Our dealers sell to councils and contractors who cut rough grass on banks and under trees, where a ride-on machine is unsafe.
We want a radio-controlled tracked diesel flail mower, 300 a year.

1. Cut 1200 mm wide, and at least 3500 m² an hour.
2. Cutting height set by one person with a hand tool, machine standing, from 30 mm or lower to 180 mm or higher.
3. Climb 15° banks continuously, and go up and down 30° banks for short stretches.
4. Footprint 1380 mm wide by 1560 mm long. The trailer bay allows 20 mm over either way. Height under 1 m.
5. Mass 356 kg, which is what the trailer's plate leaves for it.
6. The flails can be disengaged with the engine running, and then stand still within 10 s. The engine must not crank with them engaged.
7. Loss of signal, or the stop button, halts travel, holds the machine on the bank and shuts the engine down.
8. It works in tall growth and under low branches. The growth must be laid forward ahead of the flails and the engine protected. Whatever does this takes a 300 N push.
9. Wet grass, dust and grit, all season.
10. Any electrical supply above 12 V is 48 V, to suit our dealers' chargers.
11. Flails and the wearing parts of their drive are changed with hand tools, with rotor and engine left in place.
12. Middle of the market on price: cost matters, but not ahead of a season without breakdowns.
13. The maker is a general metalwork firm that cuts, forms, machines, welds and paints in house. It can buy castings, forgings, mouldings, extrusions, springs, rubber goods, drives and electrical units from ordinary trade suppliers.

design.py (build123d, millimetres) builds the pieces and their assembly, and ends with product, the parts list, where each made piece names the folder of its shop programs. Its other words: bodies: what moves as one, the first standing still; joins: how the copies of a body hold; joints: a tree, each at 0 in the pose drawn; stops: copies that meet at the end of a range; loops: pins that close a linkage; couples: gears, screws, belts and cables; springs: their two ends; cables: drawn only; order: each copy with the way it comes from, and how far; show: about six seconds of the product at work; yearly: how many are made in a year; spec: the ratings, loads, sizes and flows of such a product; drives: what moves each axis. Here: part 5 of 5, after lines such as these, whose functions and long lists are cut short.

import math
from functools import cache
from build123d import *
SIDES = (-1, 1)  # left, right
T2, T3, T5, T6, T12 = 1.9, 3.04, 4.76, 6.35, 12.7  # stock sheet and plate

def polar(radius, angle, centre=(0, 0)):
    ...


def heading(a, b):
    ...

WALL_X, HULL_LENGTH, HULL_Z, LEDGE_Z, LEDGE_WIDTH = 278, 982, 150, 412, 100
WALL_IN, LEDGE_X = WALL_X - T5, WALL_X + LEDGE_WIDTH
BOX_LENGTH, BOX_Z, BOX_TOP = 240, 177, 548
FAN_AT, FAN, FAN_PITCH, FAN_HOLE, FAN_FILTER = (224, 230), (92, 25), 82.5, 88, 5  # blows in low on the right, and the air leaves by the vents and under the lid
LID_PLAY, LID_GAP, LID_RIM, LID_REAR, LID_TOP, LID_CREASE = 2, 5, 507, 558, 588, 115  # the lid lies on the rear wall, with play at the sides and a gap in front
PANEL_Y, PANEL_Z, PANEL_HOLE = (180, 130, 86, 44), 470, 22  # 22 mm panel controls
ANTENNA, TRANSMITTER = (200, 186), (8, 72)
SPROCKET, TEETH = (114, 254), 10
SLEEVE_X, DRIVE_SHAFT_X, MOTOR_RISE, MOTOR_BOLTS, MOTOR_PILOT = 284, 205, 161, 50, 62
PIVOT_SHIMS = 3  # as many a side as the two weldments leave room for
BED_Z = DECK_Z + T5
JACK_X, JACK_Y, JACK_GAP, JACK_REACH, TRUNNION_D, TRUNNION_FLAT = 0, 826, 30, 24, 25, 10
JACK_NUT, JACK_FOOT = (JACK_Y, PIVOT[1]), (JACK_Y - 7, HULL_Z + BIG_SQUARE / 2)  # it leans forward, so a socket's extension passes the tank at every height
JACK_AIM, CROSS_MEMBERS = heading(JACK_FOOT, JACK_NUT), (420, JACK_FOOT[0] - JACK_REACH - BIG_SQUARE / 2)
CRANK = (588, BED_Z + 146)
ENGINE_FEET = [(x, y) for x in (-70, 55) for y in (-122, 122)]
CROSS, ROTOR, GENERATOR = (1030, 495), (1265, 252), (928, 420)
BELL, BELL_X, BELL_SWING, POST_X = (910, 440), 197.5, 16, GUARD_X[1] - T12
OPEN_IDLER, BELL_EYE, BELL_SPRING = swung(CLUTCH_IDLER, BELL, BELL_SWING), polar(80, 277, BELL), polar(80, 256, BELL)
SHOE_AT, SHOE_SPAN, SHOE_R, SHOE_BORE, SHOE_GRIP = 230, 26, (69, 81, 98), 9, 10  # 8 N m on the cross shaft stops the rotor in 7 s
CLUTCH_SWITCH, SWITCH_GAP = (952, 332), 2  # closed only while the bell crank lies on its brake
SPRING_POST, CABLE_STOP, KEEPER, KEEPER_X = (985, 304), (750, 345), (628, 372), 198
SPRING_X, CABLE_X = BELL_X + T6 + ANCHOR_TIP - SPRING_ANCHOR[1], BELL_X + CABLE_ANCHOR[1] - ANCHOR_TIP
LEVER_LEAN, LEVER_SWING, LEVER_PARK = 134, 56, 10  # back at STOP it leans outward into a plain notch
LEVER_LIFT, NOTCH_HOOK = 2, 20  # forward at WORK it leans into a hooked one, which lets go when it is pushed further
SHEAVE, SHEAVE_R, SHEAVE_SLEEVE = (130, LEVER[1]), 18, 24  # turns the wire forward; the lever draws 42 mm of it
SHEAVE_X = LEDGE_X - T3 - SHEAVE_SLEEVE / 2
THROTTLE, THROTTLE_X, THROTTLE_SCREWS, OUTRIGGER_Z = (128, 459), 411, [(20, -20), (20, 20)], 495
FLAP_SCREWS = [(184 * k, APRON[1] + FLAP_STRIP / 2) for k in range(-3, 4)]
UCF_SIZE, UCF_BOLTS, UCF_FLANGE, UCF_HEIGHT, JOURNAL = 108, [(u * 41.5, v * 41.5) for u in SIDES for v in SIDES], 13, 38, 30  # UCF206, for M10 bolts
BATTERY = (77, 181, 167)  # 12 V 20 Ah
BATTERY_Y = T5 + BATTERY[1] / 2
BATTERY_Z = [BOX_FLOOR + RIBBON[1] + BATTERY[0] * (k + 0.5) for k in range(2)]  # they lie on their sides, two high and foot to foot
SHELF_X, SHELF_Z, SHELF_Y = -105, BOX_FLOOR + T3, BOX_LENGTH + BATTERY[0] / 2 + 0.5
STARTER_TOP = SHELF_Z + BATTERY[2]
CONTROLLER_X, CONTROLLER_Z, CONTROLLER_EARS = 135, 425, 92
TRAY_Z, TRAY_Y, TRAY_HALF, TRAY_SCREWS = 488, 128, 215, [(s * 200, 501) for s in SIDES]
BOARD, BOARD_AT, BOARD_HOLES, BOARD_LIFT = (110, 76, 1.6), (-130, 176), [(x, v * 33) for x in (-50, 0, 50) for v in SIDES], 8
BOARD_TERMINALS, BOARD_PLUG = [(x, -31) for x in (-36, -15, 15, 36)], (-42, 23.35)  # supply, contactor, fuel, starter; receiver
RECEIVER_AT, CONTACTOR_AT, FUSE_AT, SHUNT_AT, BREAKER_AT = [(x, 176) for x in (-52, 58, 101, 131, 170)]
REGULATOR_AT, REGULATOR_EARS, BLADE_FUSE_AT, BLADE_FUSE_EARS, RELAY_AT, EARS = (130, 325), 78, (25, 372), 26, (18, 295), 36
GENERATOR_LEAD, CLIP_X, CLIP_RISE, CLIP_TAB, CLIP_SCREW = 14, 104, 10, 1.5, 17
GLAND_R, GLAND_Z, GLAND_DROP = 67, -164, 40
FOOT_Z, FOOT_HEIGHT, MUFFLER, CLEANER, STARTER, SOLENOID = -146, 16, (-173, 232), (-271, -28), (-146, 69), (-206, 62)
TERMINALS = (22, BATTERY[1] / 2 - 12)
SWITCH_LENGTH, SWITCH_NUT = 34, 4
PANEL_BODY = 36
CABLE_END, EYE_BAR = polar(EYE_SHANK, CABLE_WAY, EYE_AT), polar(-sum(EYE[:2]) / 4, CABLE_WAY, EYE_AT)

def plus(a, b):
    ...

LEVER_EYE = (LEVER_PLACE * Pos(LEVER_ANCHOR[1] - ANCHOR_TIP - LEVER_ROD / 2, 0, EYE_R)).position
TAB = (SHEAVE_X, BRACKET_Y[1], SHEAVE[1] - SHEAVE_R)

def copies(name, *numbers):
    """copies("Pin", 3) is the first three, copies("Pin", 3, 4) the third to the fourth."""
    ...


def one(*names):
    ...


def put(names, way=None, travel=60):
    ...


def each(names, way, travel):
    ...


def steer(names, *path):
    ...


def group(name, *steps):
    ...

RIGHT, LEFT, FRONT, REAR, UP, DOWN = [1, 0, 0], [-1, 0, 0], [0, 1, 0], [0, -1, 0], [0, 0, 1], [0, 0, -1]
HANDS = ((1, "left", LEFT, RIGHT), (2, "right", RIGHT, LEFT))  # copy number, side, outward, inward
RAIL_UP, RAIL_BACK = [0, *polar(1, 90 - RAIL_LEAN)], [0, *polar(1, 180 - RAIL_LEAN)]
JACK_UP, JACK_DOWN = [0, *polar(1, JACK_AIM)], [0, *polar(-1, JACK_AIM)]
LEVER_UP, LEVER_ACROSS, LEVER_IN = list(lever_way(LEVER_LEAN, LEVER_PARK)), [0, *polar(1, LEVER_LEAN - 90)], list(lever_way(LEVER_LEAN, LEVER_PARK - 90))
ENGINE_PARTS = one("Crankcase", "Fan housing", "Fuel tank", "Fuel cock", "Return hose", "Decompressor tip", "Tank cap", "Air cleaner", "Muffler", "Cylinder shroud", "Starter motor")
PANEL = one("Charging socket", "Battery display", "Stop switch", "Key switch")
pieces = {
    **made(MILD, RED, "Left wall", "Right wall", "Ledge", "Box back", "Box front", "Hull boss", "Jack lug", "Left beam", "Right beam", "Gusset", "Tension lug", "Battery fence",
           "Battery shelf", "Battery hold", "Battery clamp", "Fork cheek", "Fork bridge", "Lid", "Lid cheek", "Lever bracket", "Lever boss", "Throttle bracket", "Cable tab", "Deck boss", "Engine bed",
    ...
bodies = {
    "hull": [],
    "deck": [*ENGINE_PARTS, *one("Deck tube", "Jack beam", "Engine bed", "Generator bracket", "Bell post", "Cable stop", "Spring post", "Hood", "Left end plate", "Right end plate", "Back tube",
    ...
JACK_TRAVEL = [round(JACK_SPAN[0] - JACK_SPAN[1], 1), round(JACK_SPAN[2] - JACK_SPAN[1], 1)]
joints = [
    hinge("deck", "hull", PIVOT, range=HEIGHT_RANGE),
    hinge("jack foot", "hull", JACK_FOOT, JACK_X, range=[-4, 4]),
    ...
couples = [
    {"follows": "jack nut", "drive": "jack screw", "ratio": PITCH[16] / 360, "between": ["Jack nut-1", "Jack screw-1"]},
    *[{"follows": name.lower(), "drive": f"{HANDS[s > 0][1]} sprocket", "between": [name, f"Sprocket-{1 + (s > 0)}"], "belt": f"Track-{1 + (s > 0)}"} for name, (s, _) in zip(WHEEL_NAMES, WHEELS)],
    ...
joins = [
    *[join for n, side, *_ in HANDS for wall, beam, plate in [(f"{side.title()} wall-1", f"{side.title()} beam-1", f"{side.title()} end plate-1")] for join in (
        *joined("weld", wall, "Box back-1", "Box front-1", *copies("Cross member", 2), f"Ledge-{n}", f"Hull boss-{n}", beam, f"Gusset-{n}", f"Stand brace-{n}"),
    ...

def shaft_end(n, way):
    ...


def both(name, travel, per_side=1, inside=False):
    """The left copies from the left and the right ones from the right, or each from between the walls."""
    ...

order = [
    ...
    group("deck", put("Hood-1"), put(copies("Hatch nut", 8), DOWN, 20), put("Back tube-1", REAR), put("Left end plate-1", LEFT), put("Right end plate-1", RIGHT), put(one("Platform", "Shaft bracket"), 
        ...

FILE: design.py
          put(copies("Cable clip", 3), UP, 20), put(copies("Clip screw", 3), UP, 15), put(copies("Push locknut", 2), FRONT, 15), put(copies("Push screw", 2), FRONT, 92),
          put("Jack nut-1", LEFT, 60), put("Retaining ring-2", RIGHT, 10), put("Jack screw-1", JACK_DOWN, 130), put("Jack head-1", JACK_UP, 35), put("Jack pin-1", LEFT, 25),
          put("Clutch switch-1", RIGHT, 30), put("Switch nut-1", LEFT, 10), put("Switch nut-2", RIGHT, 20),
          steer("@bell crank", [-10, 0, 0], [0, 0, 220]), put("Bell washer-1", LEFT, 8), put("Bell bolt-1", LEFT, 35), put("Clutch spring-1", LEFT, 30), put("Cable spring-1", RIGHT, 20), put("Cable eye-1", RIGHT, 25),
          put("@rotor", DOWN, 330), put(copies("Slot filler", 2), DOWN, 140), put(["Flange housing-3", "Flange ring-3"], RIGHT, 110), put(["Flange housing-4", "Flange ring-4"], LEFT, 50),
          *[steer(f"Housing bolt-{4 * n + k}", [-42 * s, 0, 0], *([[0, 0, 25], [0, s * (110 - u), 0]] if v > 0 else []), [0, 0, -200])
            for n, s in enumerate((1, -1)) for k, (u, v) in enumerate(UCF_BOLTS, 1)],
          *each(copies("Housing nut", 4), RIGHT, 30), *each(copies("Housing nut", 5, 8), LEFT, 30),
          *[put(f"@skid {n}", outward, 80) for n, _, outward, _ in HANDS], *both("Skid washer", 25, 3), *both("Skid nut", 35, 3), put("Ear bolt-1", LEFT, 20), put("Ear locknut-1", RIGHT, 15),
          put("@shaft tube", UP, 130), put("Cross shaft-1", RIGHT, 570), put(["Flange housing-1", "Flange ring-1"], LEFT, 120), put(["Flange housing-2", "Flange ring-2"], RIGHT, 105),
          *each(copies("Tube bolt", 4), LEFT, 80), *each(copies("Tube bolt", 5, 8), RIGHT, 50), *each(copies("Tube nut", 4), RIGHT, 25), *each(copies("Tube nut", 5, 8), LEFT, 25),
          *each(copies("Locking screw", 4), UP, 12), put("Bearing cap-1", LEFT, 20),
          put(copies("Pulley key", 3), FRONT, 15), put("Cross pulley-1", LEFT, 70), *shaft_end(2, LEFT),
          {**put("Brake shoe-1", [0, *polar(1, SHOE_AT - 70)], 20), "turn": {"at": [0, *CROSS], "axis": RIGHT, "angle": -70}}, *[steer(name, [-32, 0, 0], [0, -60, 0], [0, 0, 200]) for name in copies("Shoe screw", 2)],
          put(one("Top pulley", "Rotor pulley"), RIGHT, 50), *shaft_end(3, RIGHT), *shaft_end(4, RIGHT),
          put("Tension arm-1", RIGHT, 35), put("Arm nut-1", RIGHT, 25), put("Arm spacer-1", RIGHT, 40), put(one("Idler pulley", "Idler sleeve"), RIGHT, 60),
          put("Side idler washer-1", RIGHT, 10), put("Side idler bolt-1", RIGHT, 105), put("Arm locknut-1", REAR, 15), put("Arm screw-1", REAR, 50),
          put(one("Generator", "Generator rotor"), LEFT, 100), put(copies("Generator washer", 3), RIGHT, 10), put(copies("Generator bolt", 3), RIGHT, 28), steer("Generator pulley-1", [40, 0, 0], [0, -22, 0], [0, 0, 200]), put("Generator nut-1", RIGHT, 20),
          put([*ENGINE_PARTS, "Crankshaft-1"], UP, 300), *[steer(f"Engine bolt-{k}", [0, 0, 38], *([[0, 60, 0], [0, 0, 100]] if y > 0 else [])) for k, (_, y) in enumerate(ENGINE_FEET, 1)],
          *each(copies("Engine washer", 4), DOWN, 20), *each(copies("Engine nut", 4), DOWN, 20),
          put("Engine key-1", FRONT, 15), put("Engine pulley-1", RIGHT, 90), *shaft_end(1, RIGHT),
          {"put": ["Generator belt-1", *copies("Main belt", 2), *copies("Side belt", 2)], "in_place": "wound"},  # endless belts, bent over the pulleys' rims
          put("Belt keeper-1", RIGHT, 75), put("@generator cover", UP, 130), put(copies("Cover screw", 2), UP, 20), steer("@main guard", [11, 0, 0], [0, 3.5, 0], [0, 0, 230]), put(copies("Guard screw", 4), RIGHT, 15),
          put("@side guard", RIGHT, 130), put(copies("Pillar screw", 2), RIGHT, 20), put("Grease plug-1", UP, 15), put("@hatch", UP), put(copies("Hatch screw", 8), UP, 15),
          put("Front flap-1", FRONT, 20), put("Flap strip-1", FRONT, 20), put(copies("Flap screw", len(FLAP_SCREWS)), FRONT, 25), put(copies("Flap nut", len(FLAP_SCREWS)), REAR, 15),
          put("Rear flap-1", REAR, 20), put("Rear strip-1", REAR, 20), put(copies("Rear screw", len(FLAP_SCREWS)), REAR, 25), put(copies("Rear nut", len(FLAP_SCREWS)), FRONT, 15),
          put("@rail", RAIL_UP, 100), put(copies("Socket locknut", 4), RAIL_BACK, 15), put(copies("Socket screw", 4), RAIL_BACK, 28)),
    steer("@deck", [0, *polar(45, JACK_AIM)], [0, 0, 410]), *each(copies("Pivot shim", 2 * PIVOT_SHIMS), UP, 40), *both("Pivot pin", 75), *both("Pivot washer", 10, inside=True), *both("Pivot bolt", 25, inside=True),
    put("Jack washer-1", JACK_DOWN, 25), put("Jack locknut-1", JACK_DOWN, 25),
    {"put": copies("Track", 2), "in_place": "wound"},  # endless tracks, levered on with the idlers slid back
    # Electrics, controls and covers
    group("tray", put("Tray-1"), put("Grommet-2", UP, 20), put([*one("Receiver", "Contactor", "Fuse", "Battery shunt", "Main breaker"), *copies("Board spacer", 6)], UP, 70), put(copies("Ear screw", 10), UP, 15),
          put(copies("Ear nut", 10), DOWN, 15), put("Relay board-1", UP), put(copies("Board screw", 6), UP, 20)),
    put(PANEL, LEFT, 45), put(copies("Panel nut", 4), RIGHT, 33), steer("@tray", [0, -4, 0], [0, 0, 80]), put(copies("Tray screw", 2), REAR, 18), put(copies("Tray nut", 2), FRONT, 15),
    group("lever", put("Lever bracket-1"), put("Cable tab-1", LEFT, 45), put(one("Lever boss", "Throttle bracket"), RIGHT, 30), put("Adjuster nut-1", FRONT, 15), put("Cable adjuster-1", FRONT, 30),
          *[steer(name, [0, 0, 22], [-45, 0, 0]) for name in copies("Bracket bolt", 2)], put(one("Sheave", "Sheave sleeve"), LEFT, 45), put("Sheave bolt-1", LEFT, 45), put("Sheave nut-1", RIGHT, 15),
          put("Lever hub-1", LEFT, 40), put("Lever washer-1", RIGHT, 20), put("Lever nut-1", RIGHT, 20), put("Lever rod-1", LEVER_UP, 110), put("Lever pin-1", LEVER_ACROSS, 26),
          put("Lever anchor-1", LEVER_IN, 25), put("Lever knob-1", LEVER_UP, 20),
          put(one("Throttle body", "Throttle lever"), RIGHT, 20), put(copies("Throttle screw", 2), RIGHT, 18), put(copies("Throttle nut", 2), LEFT, 12)),
    put("@lever", UP), put(copies("Bracket washer", 2), DOWN, 15), put(copies("Bracket nut", 2), DOWN, 15),
    group("lid", put("Lid-1"), *both("Lid cheek", 20), put(copies("Lid nut", 3, 4), REAR, 15), put("Slope plate-1", UP, 15)), put("@lid", UP), put(copies("Lid screw", 2), REAR, 12), put(copies("Lid peg", 2), FRONT, 20),
    group("cage", put("Cage hoop-1"), put(copies("Cage bar", 2), RIGHT, 30), put("Cage hoop-2", RIGHT, 30), put(copies("Cage foot", 4), DOWN, 20)),
    put("@cage", UP, 420), *each(copies("Cage washer", 4), UP, 10), *each(copies("Cage bolt", 4), UP, 30), put(copies("Cage nut", 4), DOWN, 15),
    put("Antenna-1", UP), put(["Transmitter-1", "Transmitter screen-1", *copies("Transmitter stick", 2)], UP),
]


def lead(d, finish, *way, bend=3.2):
    """A cable through corners, each rounded to bend diameters or to its own fourth number; a body's name says what carries the corners after it."""
    body, corners, radii = "hull", [], []
    for item in way:
        if isinstance(item, str):
            body = item
        else:
            corners.append((body, Vector(item[:3])))
            radii.append(item[3] if len(item) > 3 else bend * d)
    runs = [(b - a).normalized() for (_, a), (_, b) in zip(corners, corners[1:])]
    through = [(*corners[0], runs[0])]
    for (body, corner), radius, before, after in zip(corners[1:], radii[1:], runs, runs[1:]):
        back = radius * math.tan(math.radians(before.get_angle(after) / 2))
        through += [(body, corner - before * back, before), (body, corner + after * back, after)]
    through.append((*corners[-1], runs[-1]))
    return {"d": d, "finish": finish, "through": [[body, [round(v, 1) for v in at], [round(v, 3) for v in run]] for body, at, run in through]}


PLUS, MINUS, LOOM, PHASES = "#c8201a plastic", "black plastic", "black rubber", "#e8701a plastic"
HEAVY, FEED = 8, 6.5  # over 16 and 10 mm2
POLE_X, POLE_Y, POLE_Z = BATTERY[2] - 2, BATTERY_Y - TERMINALS[1], [z + s * TERMINALS[0] for z in BATTERY_Z for s in SIDES]
STARTER_POLES = [(SHELF_X + TERMINALS[1], SHELF_Y + s * TERMINALS[0]) for s in SIDES]
PANEL_BACK, GLAND_X = PANEL_BODY - WALL_X, WALL_IN + GLAND_Z
MOTOR_AXIS = (SPROCKET[0], SPROCKET[1] + MOTOR_RISE)
CONTROLLER_END, CONTROLLER_FOOT = CONTROLLER_X - 84, CONTROLLER_Z - 45
CLAMPS, CLAMP_Y, CLAMP_Z = [BOARD_AT[0] + x for x, _ in BOARD_TERMINALS], BOARD_AT[1] + BOARD_TERMINALS[0][1] - 4, TRAY_Z + BOARD_LIFT + 6
PLUG = plus(BOARD_AT, BOARD_PLUG)
SOLENOID_AT, STARTER_Z = plus(CRANK, SOLENOID), STARTER_TOP - 2
REGULATOR_END, CONTROLLER_SIDE, RELAY_FACE, RELAY_TOP = REGULATOR_AT[0] + 70, CONTROLLER_X + 84, BOX_LENGTH + 45, RELAY_AT[1] + 17
WIRE_ON = heading(SHEAVE, (LEVER_EYE.Y, LEVER_EYE.Z)) + math.degrees(math.acos(SHEAVE_R / math.dist(SHEAVE, (LEVER_EYE.Y, LEVER_EYE.Z))))
WIRE_EYE = [(LEVER_EYE.X, *polar(along_wire, WIRE_ON + 90, (LEVER_EYE.Y, LEVER_EYE.Z))) for along_wire in (2.1, 8)]
ROUND_SHEAVE = [(SHEAVE_X, *polar(SHEAVE_R / math.cos(math.radians(270 - WIRE_ON) / 4), WIRE_ON + share * (270 - WIRE_ON), SHEAVE), SHEAVE_R - 0.5) for share in (0.25, 0.75)]

# Rails
#   48 V, 100 A: four traction batteries in series > 100 A breaker, which isolates them too > shunt > contactor, on 16 mm2 both ways; 10 mm2 on to each controller.
#   48 V, 50 A: generator (2500 W, 41 A a phase on three cores of 6 mm2) > regulator > 60 A fuse > contactor, on 10 mm2. The regulator reads the shunt
#     and lets no more than 6 A into the batteries. The charging socket (6 A) and the display have the holder's 15 A fuse.
#   12 V, 150 A to start: starter battery > starter, on 16 mm2; the engine's own coil charges back through the same leads.
#   12 V, 30 A to pull in: starter battery > start relay with its fuse > starter solenoid, on 4 mm2.
#   12 V, 3 A: starter battery > 10 A fuse > key switch > stop switch > relay board, and back to the battery.
#   5 V, 0.1 A: the relay board's regulator > receiver.
# Drivers and inputs
#   Track motors (20 A rated, 46 A peak): one 60 A controller each, by the orange lead of three 6 mm2 cores; Hall sensors and the brake coil by the thin black lead.
#   Contactor coil with the fan, stop solenoid and start relay: relays 1, 2 and 3 of the board. Receiver: two channels to the controllers, two to the board.
#   The clutch switch lies in series with the start relay's coil, so the engine cranks only with the flails braked.
#   Stop switch or loss of signal: all relays drop, the contactor opens, the brakes close and the fuel is cut off.
cables = [
    *[lead(HEAVY, PLUS, *[(s * x, POLE_Y, POLE_Z[k]) for x, k in ((POLE_X, 0), (250, 0), (250, 3), (POLE_X, 3))]) for s in SIDES],
    lead(HEAVY, PLUS, (-POLE_X, POLE_Y, POLE_Z[2]), (-200, POLE_Y, POLE_Z[2]), (-200, 42, 352), (200, 42, 352), (200, POLE_Y, POLE_Z[2]), (POLE_X, POLE_Y, POLE_Z[2])),
    lead(HEAVY, PLUS, (POLE_X, POLE_Y, POLE_Z[1]), (222, POLE_Y, POLE_Z[1]), (222, 42, 330), (222, 42, 515), (BREAKER_AT[0], 95, 515), (BREAKER_AT[0], BREAKER_AT[1] - 29, 515)),
    *[lead(HEAVY, PLUS, (a[0] - left, a[1], 502), (b[0] + right, b[1], 502)) for a, left, b, right in ((BREAKER_AT, 22, SHUNT_AT, 10), (SHUNT_AT, 10, FUSE_AT, 13), (FUSE_AT, 13, CONTACTOR_AT, 23))],
    lead(FEED, PLUS, (CONTACTOR_AT[0] - 23, 200, 524), (12, 200, 524), (12, 200, 445), (CONTROLLER_END, 203, 445)),
    lead(FEED, PLUS, (CONTACTOR_AT[0] - 23, 188, 524), (12, 188, 524), (12, 188, 403), (-25, 210, 403), (-CONTROLLER_END, 210, 403)),
    lead(HEAVY, MINUS, (-POLE_X, POLE_Y, POLE_Z[1]), (-210, POLE_Y, POLE_Z[1]), (-210, 56, 186), (-210, 212, 186), (-210, 212, CONTROLLER_FOOT)),
    lead(FEED, MINUS, (-CONTROLLER_END, 222, 390), (CONTROLLER_END, 222, 390)),
    *[lead(11, PHASES, (s * GLAND_X, *polar(GLAND_R, -GLAND_DROP, MOTOR_AXIS)), (s * GLAND_X, *polar(138, -GLAND_DROP, MOTOR_AXIS)), (s * 190, 220, 326), (s * 190, 220, CONTROLLER_FOOT)) for s in SIDES],
    *[lead(4, LOOM, (s * 55, *polar(59, -GLAND_DROP, MOTOR_AXIS)), (s * 55, *polar(112, -GLAND_DROP, MOTOR_AXIS)), (s * 88, 209, 350), (s * 88, 209, CONTROLLER_FOOT)) for s in SIDES],
    lead(GENERATOR_LEAD, LOOM, "deck", (40, *polar(57, 215, GENERATOR)), (40, *polar(112, 215, GENERATOR)), (CLIP_X, 775, BED_Z + CLIP_RISE), (CLIP_X, 425, BED_Z + CLIP_RISE),
         "hull", (REGULATOR_AT[0], 345, REGULATOR_AT[1] + 5), (REGULATOR_AT[0], BOX_LENGTH + 42, REGULATOR_AT[1] + 5)),
    lead(FEED, PLUS, (REGULATOR_END, 270, 365), (254, 270, 365), (254, 206, 365), (254, 206, 558), (FUSE_AT[0], 190, 558), (FUSE_AT[0], 190, TRAY_Z + 24)),
    lead(FEED, MINUS, (REGULATOR_END, 265, 351), (243, 265, 351), (243, 212, 351), (243, 212, 450), (CONTROLLER_SIDE, 212, 450)),
    lead(3, LOOM, (REGULATOR_END, 256, 361), (231, 256, 361), (231, 222, 361), (231, 222, 545), (SHUNT_AT[0], 200, 545), (SHUNT_AT[0], 200, TRAY_Z + 24)),
    lead(3, LOOM, (CONTACTOR_AT[0] + 12, CONTACTOR_AT[1] - 28, 496), (CONTACTOR_AT[0] + 12, 122, 496), (265, 122, 496), (265, 190, 496), (265, 190, 310), (255, 224, 300), (255, 224, FAN_AT[1] + FAN[0] / 2)),
    lead(3, PLUS, (PANEL_BACK, PANEL_Y[0], PANEL_Z + 5), (-226, PANEL_Y[0], PANEL_Z + 5), (-226, 165, 552), (FUSE_AT[0], 165, 552), (FUSE_AT[0], 165, TRAY_Z + 24)),
    lead(3, MINUS, (PANEL_BACK, PANEL_Y[0], PANEL_Z - 5), (-230, PANEL_Y[0], PANEL_Z - 5), (-230, 208, PANEL_Z - 5), (-CONTROLLER_SIDE, 208, PANEL_Z - 5)),
    lead(3, LOOM, (PANEL_BACK, PANEL_Y[1], PANEL_Z + 3), (-231, PANEL_Y[1], PANEL_Z + 3), (-231, PANEL_Y[0] - 6, PANEL_Z), (PANEL_BACK, PANEL_Y[0] - 6, PANEL_Z)),
    lead(8, PLUS, (*STARTER_POLES[0], STARTER_Z), (*STARTER_POLES[0], 402), (66, 310, 402), "deck", (66, SOLENOID_AT[0], 420), (66, *SOLENOID_AT), (28, *SOLENOID_AT)),
    lead(8, MINUS, (*STARTER_POLES[1], STARTER_Z), (*STARTER_POLES[1], 378), "deck", (-70, 380, 378), (-70, CRANK[0] - 100, 378)),
    lead(4, PLUS, (STARTER_POLES[0][0] + 6, STARTER_POLES[0][1], STARTER_Z - 1.4), (BLADE_FUSE_AT[0], STARTER_POLES[0][1], STARTER_Z - 1.4), (BLADE_FUSE_AT[0], STARTER_POLES[0][1], BLADE_FUSE_AT[1] - 9)),
    lead(4, PLUS, (STARTER_POLES[0][0] + 6, STARTER_POLES[0][1], STARTER_Z - 5.7), (RELAY_AT[0], STARTER_POLES[0][1], STARTER_Z - 5.7), (RELAY_AT[0], STARTER_POLES[0][1], RELAY_TOP)),
    lead(4, PLUS, (10, 278, RELAY_TOP), (10, 278, 330), (0, 340, 330), "deck", (-20, SOLENOID_AT[0], 420), (-20, SOLENOID_AT[0], SOLENOID_AT[1] - 25)),
    lead(4, PLUS, (BLADE_FUSE_AT[0], 250, BLADE_FUSE_AT[1] + 9), (BLADE_FUSE_AT[0], 250, 396), (-24, 250, 422), (-13, 258, 449), (-13, 220, 449), (-40, 188, 445), (-250, 188, 430), (-250, PANEL_Y[3], 430), (-250, PANEL_Y[3], PANEL_Z - 11)),
    lead(4, MINUS, (STARTER_POLES[1][0] + 6, STARTER_POLES[1][1], STARTER_Z - 3), (20, 318, STARTER_Z - 3), (20, 318, 437), (2, 280, 437), (2, 196, 437), (2, 196, 532), (2, 106, 532), (CLAMPS[0] + 3, 106, 532),
         (CLAMPS[0] + 3, 106, CLAMP_Z), (CLAMPS[0] + 3, CLAMP_Y, CLAMP_Z)),
    lead(4, PLUS, (PANEL_BACK, PANEL_Y[3], PANEL_Z), (-226, PANEL_Y[3], PANEL_Z), (-226, PANEL_Y[2], PANEL_Z), (PANEL_BACK, PANEL_Y[2], PANEL_Z)),
    lead(4, PLUS, (-250, PANEL_Y[2], PANEL_Z + 11), (-250, PANEL_Y[2], CLAMP_Z), (CLAMPS[0] - 3, PANEL_Y[2], CLAMP_Z), (CLAMPS[0] - 3, CLAMP_Y, CLAMP_Z)),
    lead(4, LOOM, (CLAMPS[1], CLAMP_Y, CLAMP_Z), (CLAMPS[1], 100, CLAMP_Z), (CONTACTOR_AT[0], 100, CLAMP_Z), (CONTACTOR_AT[0], CONTACTOR_AT[1] - 28, CLAMP_Z)),
    lead(4, LOOM, (CLAMPS[2], CLAMP_Y, CLAMP_Z), (CLAMPS[2], 112, CLAMP_Z), (2, 112, 508), (2, 184, 508), (2, 184, 426), (0, 310, 426), "deck", (20, 360, 385), (20, 440, 420), (20, CRANK[0] - 100, 420)),
    lead(4, LOOM, (CLAMPS[3], CLAMP_Y, CLAMP_Z), (CLAMPS[3], 122, CLAMP_Z), (-7, 122, 508), (-7, 184, 508), (-7, 184, 436), (-10, 320, 436), (-4, 332, 385), (27, 330, 305), (27, RELAY_FACE, 305)),
    lead(4, LOOM, (RELAY_AT[0], RELAY_FACE, 288), (RELAY_AT[0], 310, 288), (140, 340, 300), "deck", (134, 425, BED_Z + 2.5), (134, 870, BED_Z + 2.5), (256, 900, BED_Z + 6),
         (256, *CLUTCH_SWITCH), (BELL_X + T6 + SWITCH_GAP + SWITCH_LENGTH, *CLUTCH_SWITCH)),
    lead(3, LOOM, (RECEIVER_AT[0], 190, TRAY_Z + 16), (RECEIVER_AT[0], 190, 535), (*PLUG, 535), (*PLUG, CLAMP_Z)),
    lead(3, LOOM, (RECEIVER_AT[0] + 15, 190, 502), (-15, 192, 502), (-15, 192, 474), (-32, 210, 462), (-CONTROLLER_END, 210, 462)),
    lead(3, LOOM, (-CONTROLLER_END, 224, 466), (CONTROLLER_END, 224, 466)),

    lead(3, LOOM, (ANTENNA[0] - 5, ANTENNA[1] + 8, LID_TOP + 13), (165, 256, LID_TOP + 10), (150, 262, 470), (-2, 262, 456), (-2, 208, 456), (-8, 208, 520), (RECEIVER_AT[0], 198, 520), (RECEIVER_AT[0], 198, TRAY_Z + 16)),
    lead(5, LOOM, "lever lean", WIRE_EYE[0], "clutch lever", WIRE_EYE[1], "hull", *ROUND_SHEAVE, (TAB[0], TAB[1] + 50, TAB[2], 30), (255, 350, 425),
         "deck", (CABLE_X, 470, 365), (CABLE_X, 570, CABLE_STOP[1]), (CABLE_X, CABLE_STOP[0] + 15, CABLE_STOP[1]), "bell crank", (CABLE_X, *CABLE_END), bend=12),
    lead(4, LOOM, (THROTTLE_X + 8, THROTTLE[0] + 34, THROTTLE[1]), (THROTTLE_X + 8, 200, THROTTLE[1] + 8), (385, 305, 520), (290, 322, 520), "deck", (150, 440, 540), (75, 520, 580), (70, 560, CRANK[1] + 118), bend=10),
]

product = {
    "name": "Radio-controlled tracked diesel flail mower, 1200 mm",
    "yearly": 300,
    "pieces": pieces,
    "bodies": bodies,
    "joins": joins,
    "joints": joints,
    "couples": couples,
    "loops": [{"between": ["jack nut", "deck"], "at": [JACK_X, *JACK_NUT], "axis": RIGHT}],
    "stops": [{"joint": "jack nut", "at": JACK_TRAVEL[0], "between": ["Jack nut-1", "Jack screw-1"]}, {"joint": "jack nut", "at": JACK_TRAVEL[1], "between": ["Jack nut-1", "Jack head-1"]},
              {"joint": "bell crank", "at": 0, "between": ["Brake shoe-1", "Cross pulley-1"]},
              *[{"joint": joint, "at": end, "between": ["Lever rod-1", "Lever bracket-1"]} for joint, end in (("clutch lever", -LEVER_SWING - LEVER_LIFT), ("clutch lever", 0), ("lever lean", -LEVER_PARK), ("lever lean", 0))]],
    "drives": [*[{"joint": f"{side} sprocket", "by": [f"Gear case-{n}", f"Output sleeve-{n}"], "rated": 73, "peak": 170, "speed": 560, "brake": True} for n, side, *_ in HANDS],
               {"joint": "crank", "by": ["Crankcase-1", "Crankshaft-1"], "rated": 29, "peak": 32, "speed": 21600}],
    "springs": [{"copy": "Clutch spring-1", "from": ["bell crank", [SPRING_X, *BELL_SPRING]], "to": ["deck", [SPRING_X, *SPRING_POST]]},
                {"copy": "Cable spring-1", "from": ["bell crank", [CABLE_X, *BELL_EYE]], "to": ["bell crank", [CABLE_X, *EYE_BAR]]}],
    "cables": cables,
    "order": order,
    "show": [{"move": {"jack screw": 4500}, "seconds": 0.7}, {"move": {"jack screw": -3600}, "seconds": 0.9},
             {"move": {"lever lean": -LEVER_PARK, "throttle": -50}, "seconds": 0.3}, {"move": {"clutch lever": -LEVER_SWING - LEVER_LIFT}, "seconds": 0.5},
             {"move": {"lever lean": 0}, "seconds": 0.2}, {"move": {"clutch lever": -LEVER_SWING}, "seconds": 0.1},
             {"move": {"crank": 2520, "left sprocket": -540, "right sprocket": -540}, "seconds": 2.2, "steady": True},
             {"move": {"crank": 3960, "left sprocket": -810, "right sprocket": -360}, "seconds": 1.3, "steady": True}],
    "spec": {"grams": 356000, "size": [1380, 1560, None], "volts": 48},
}
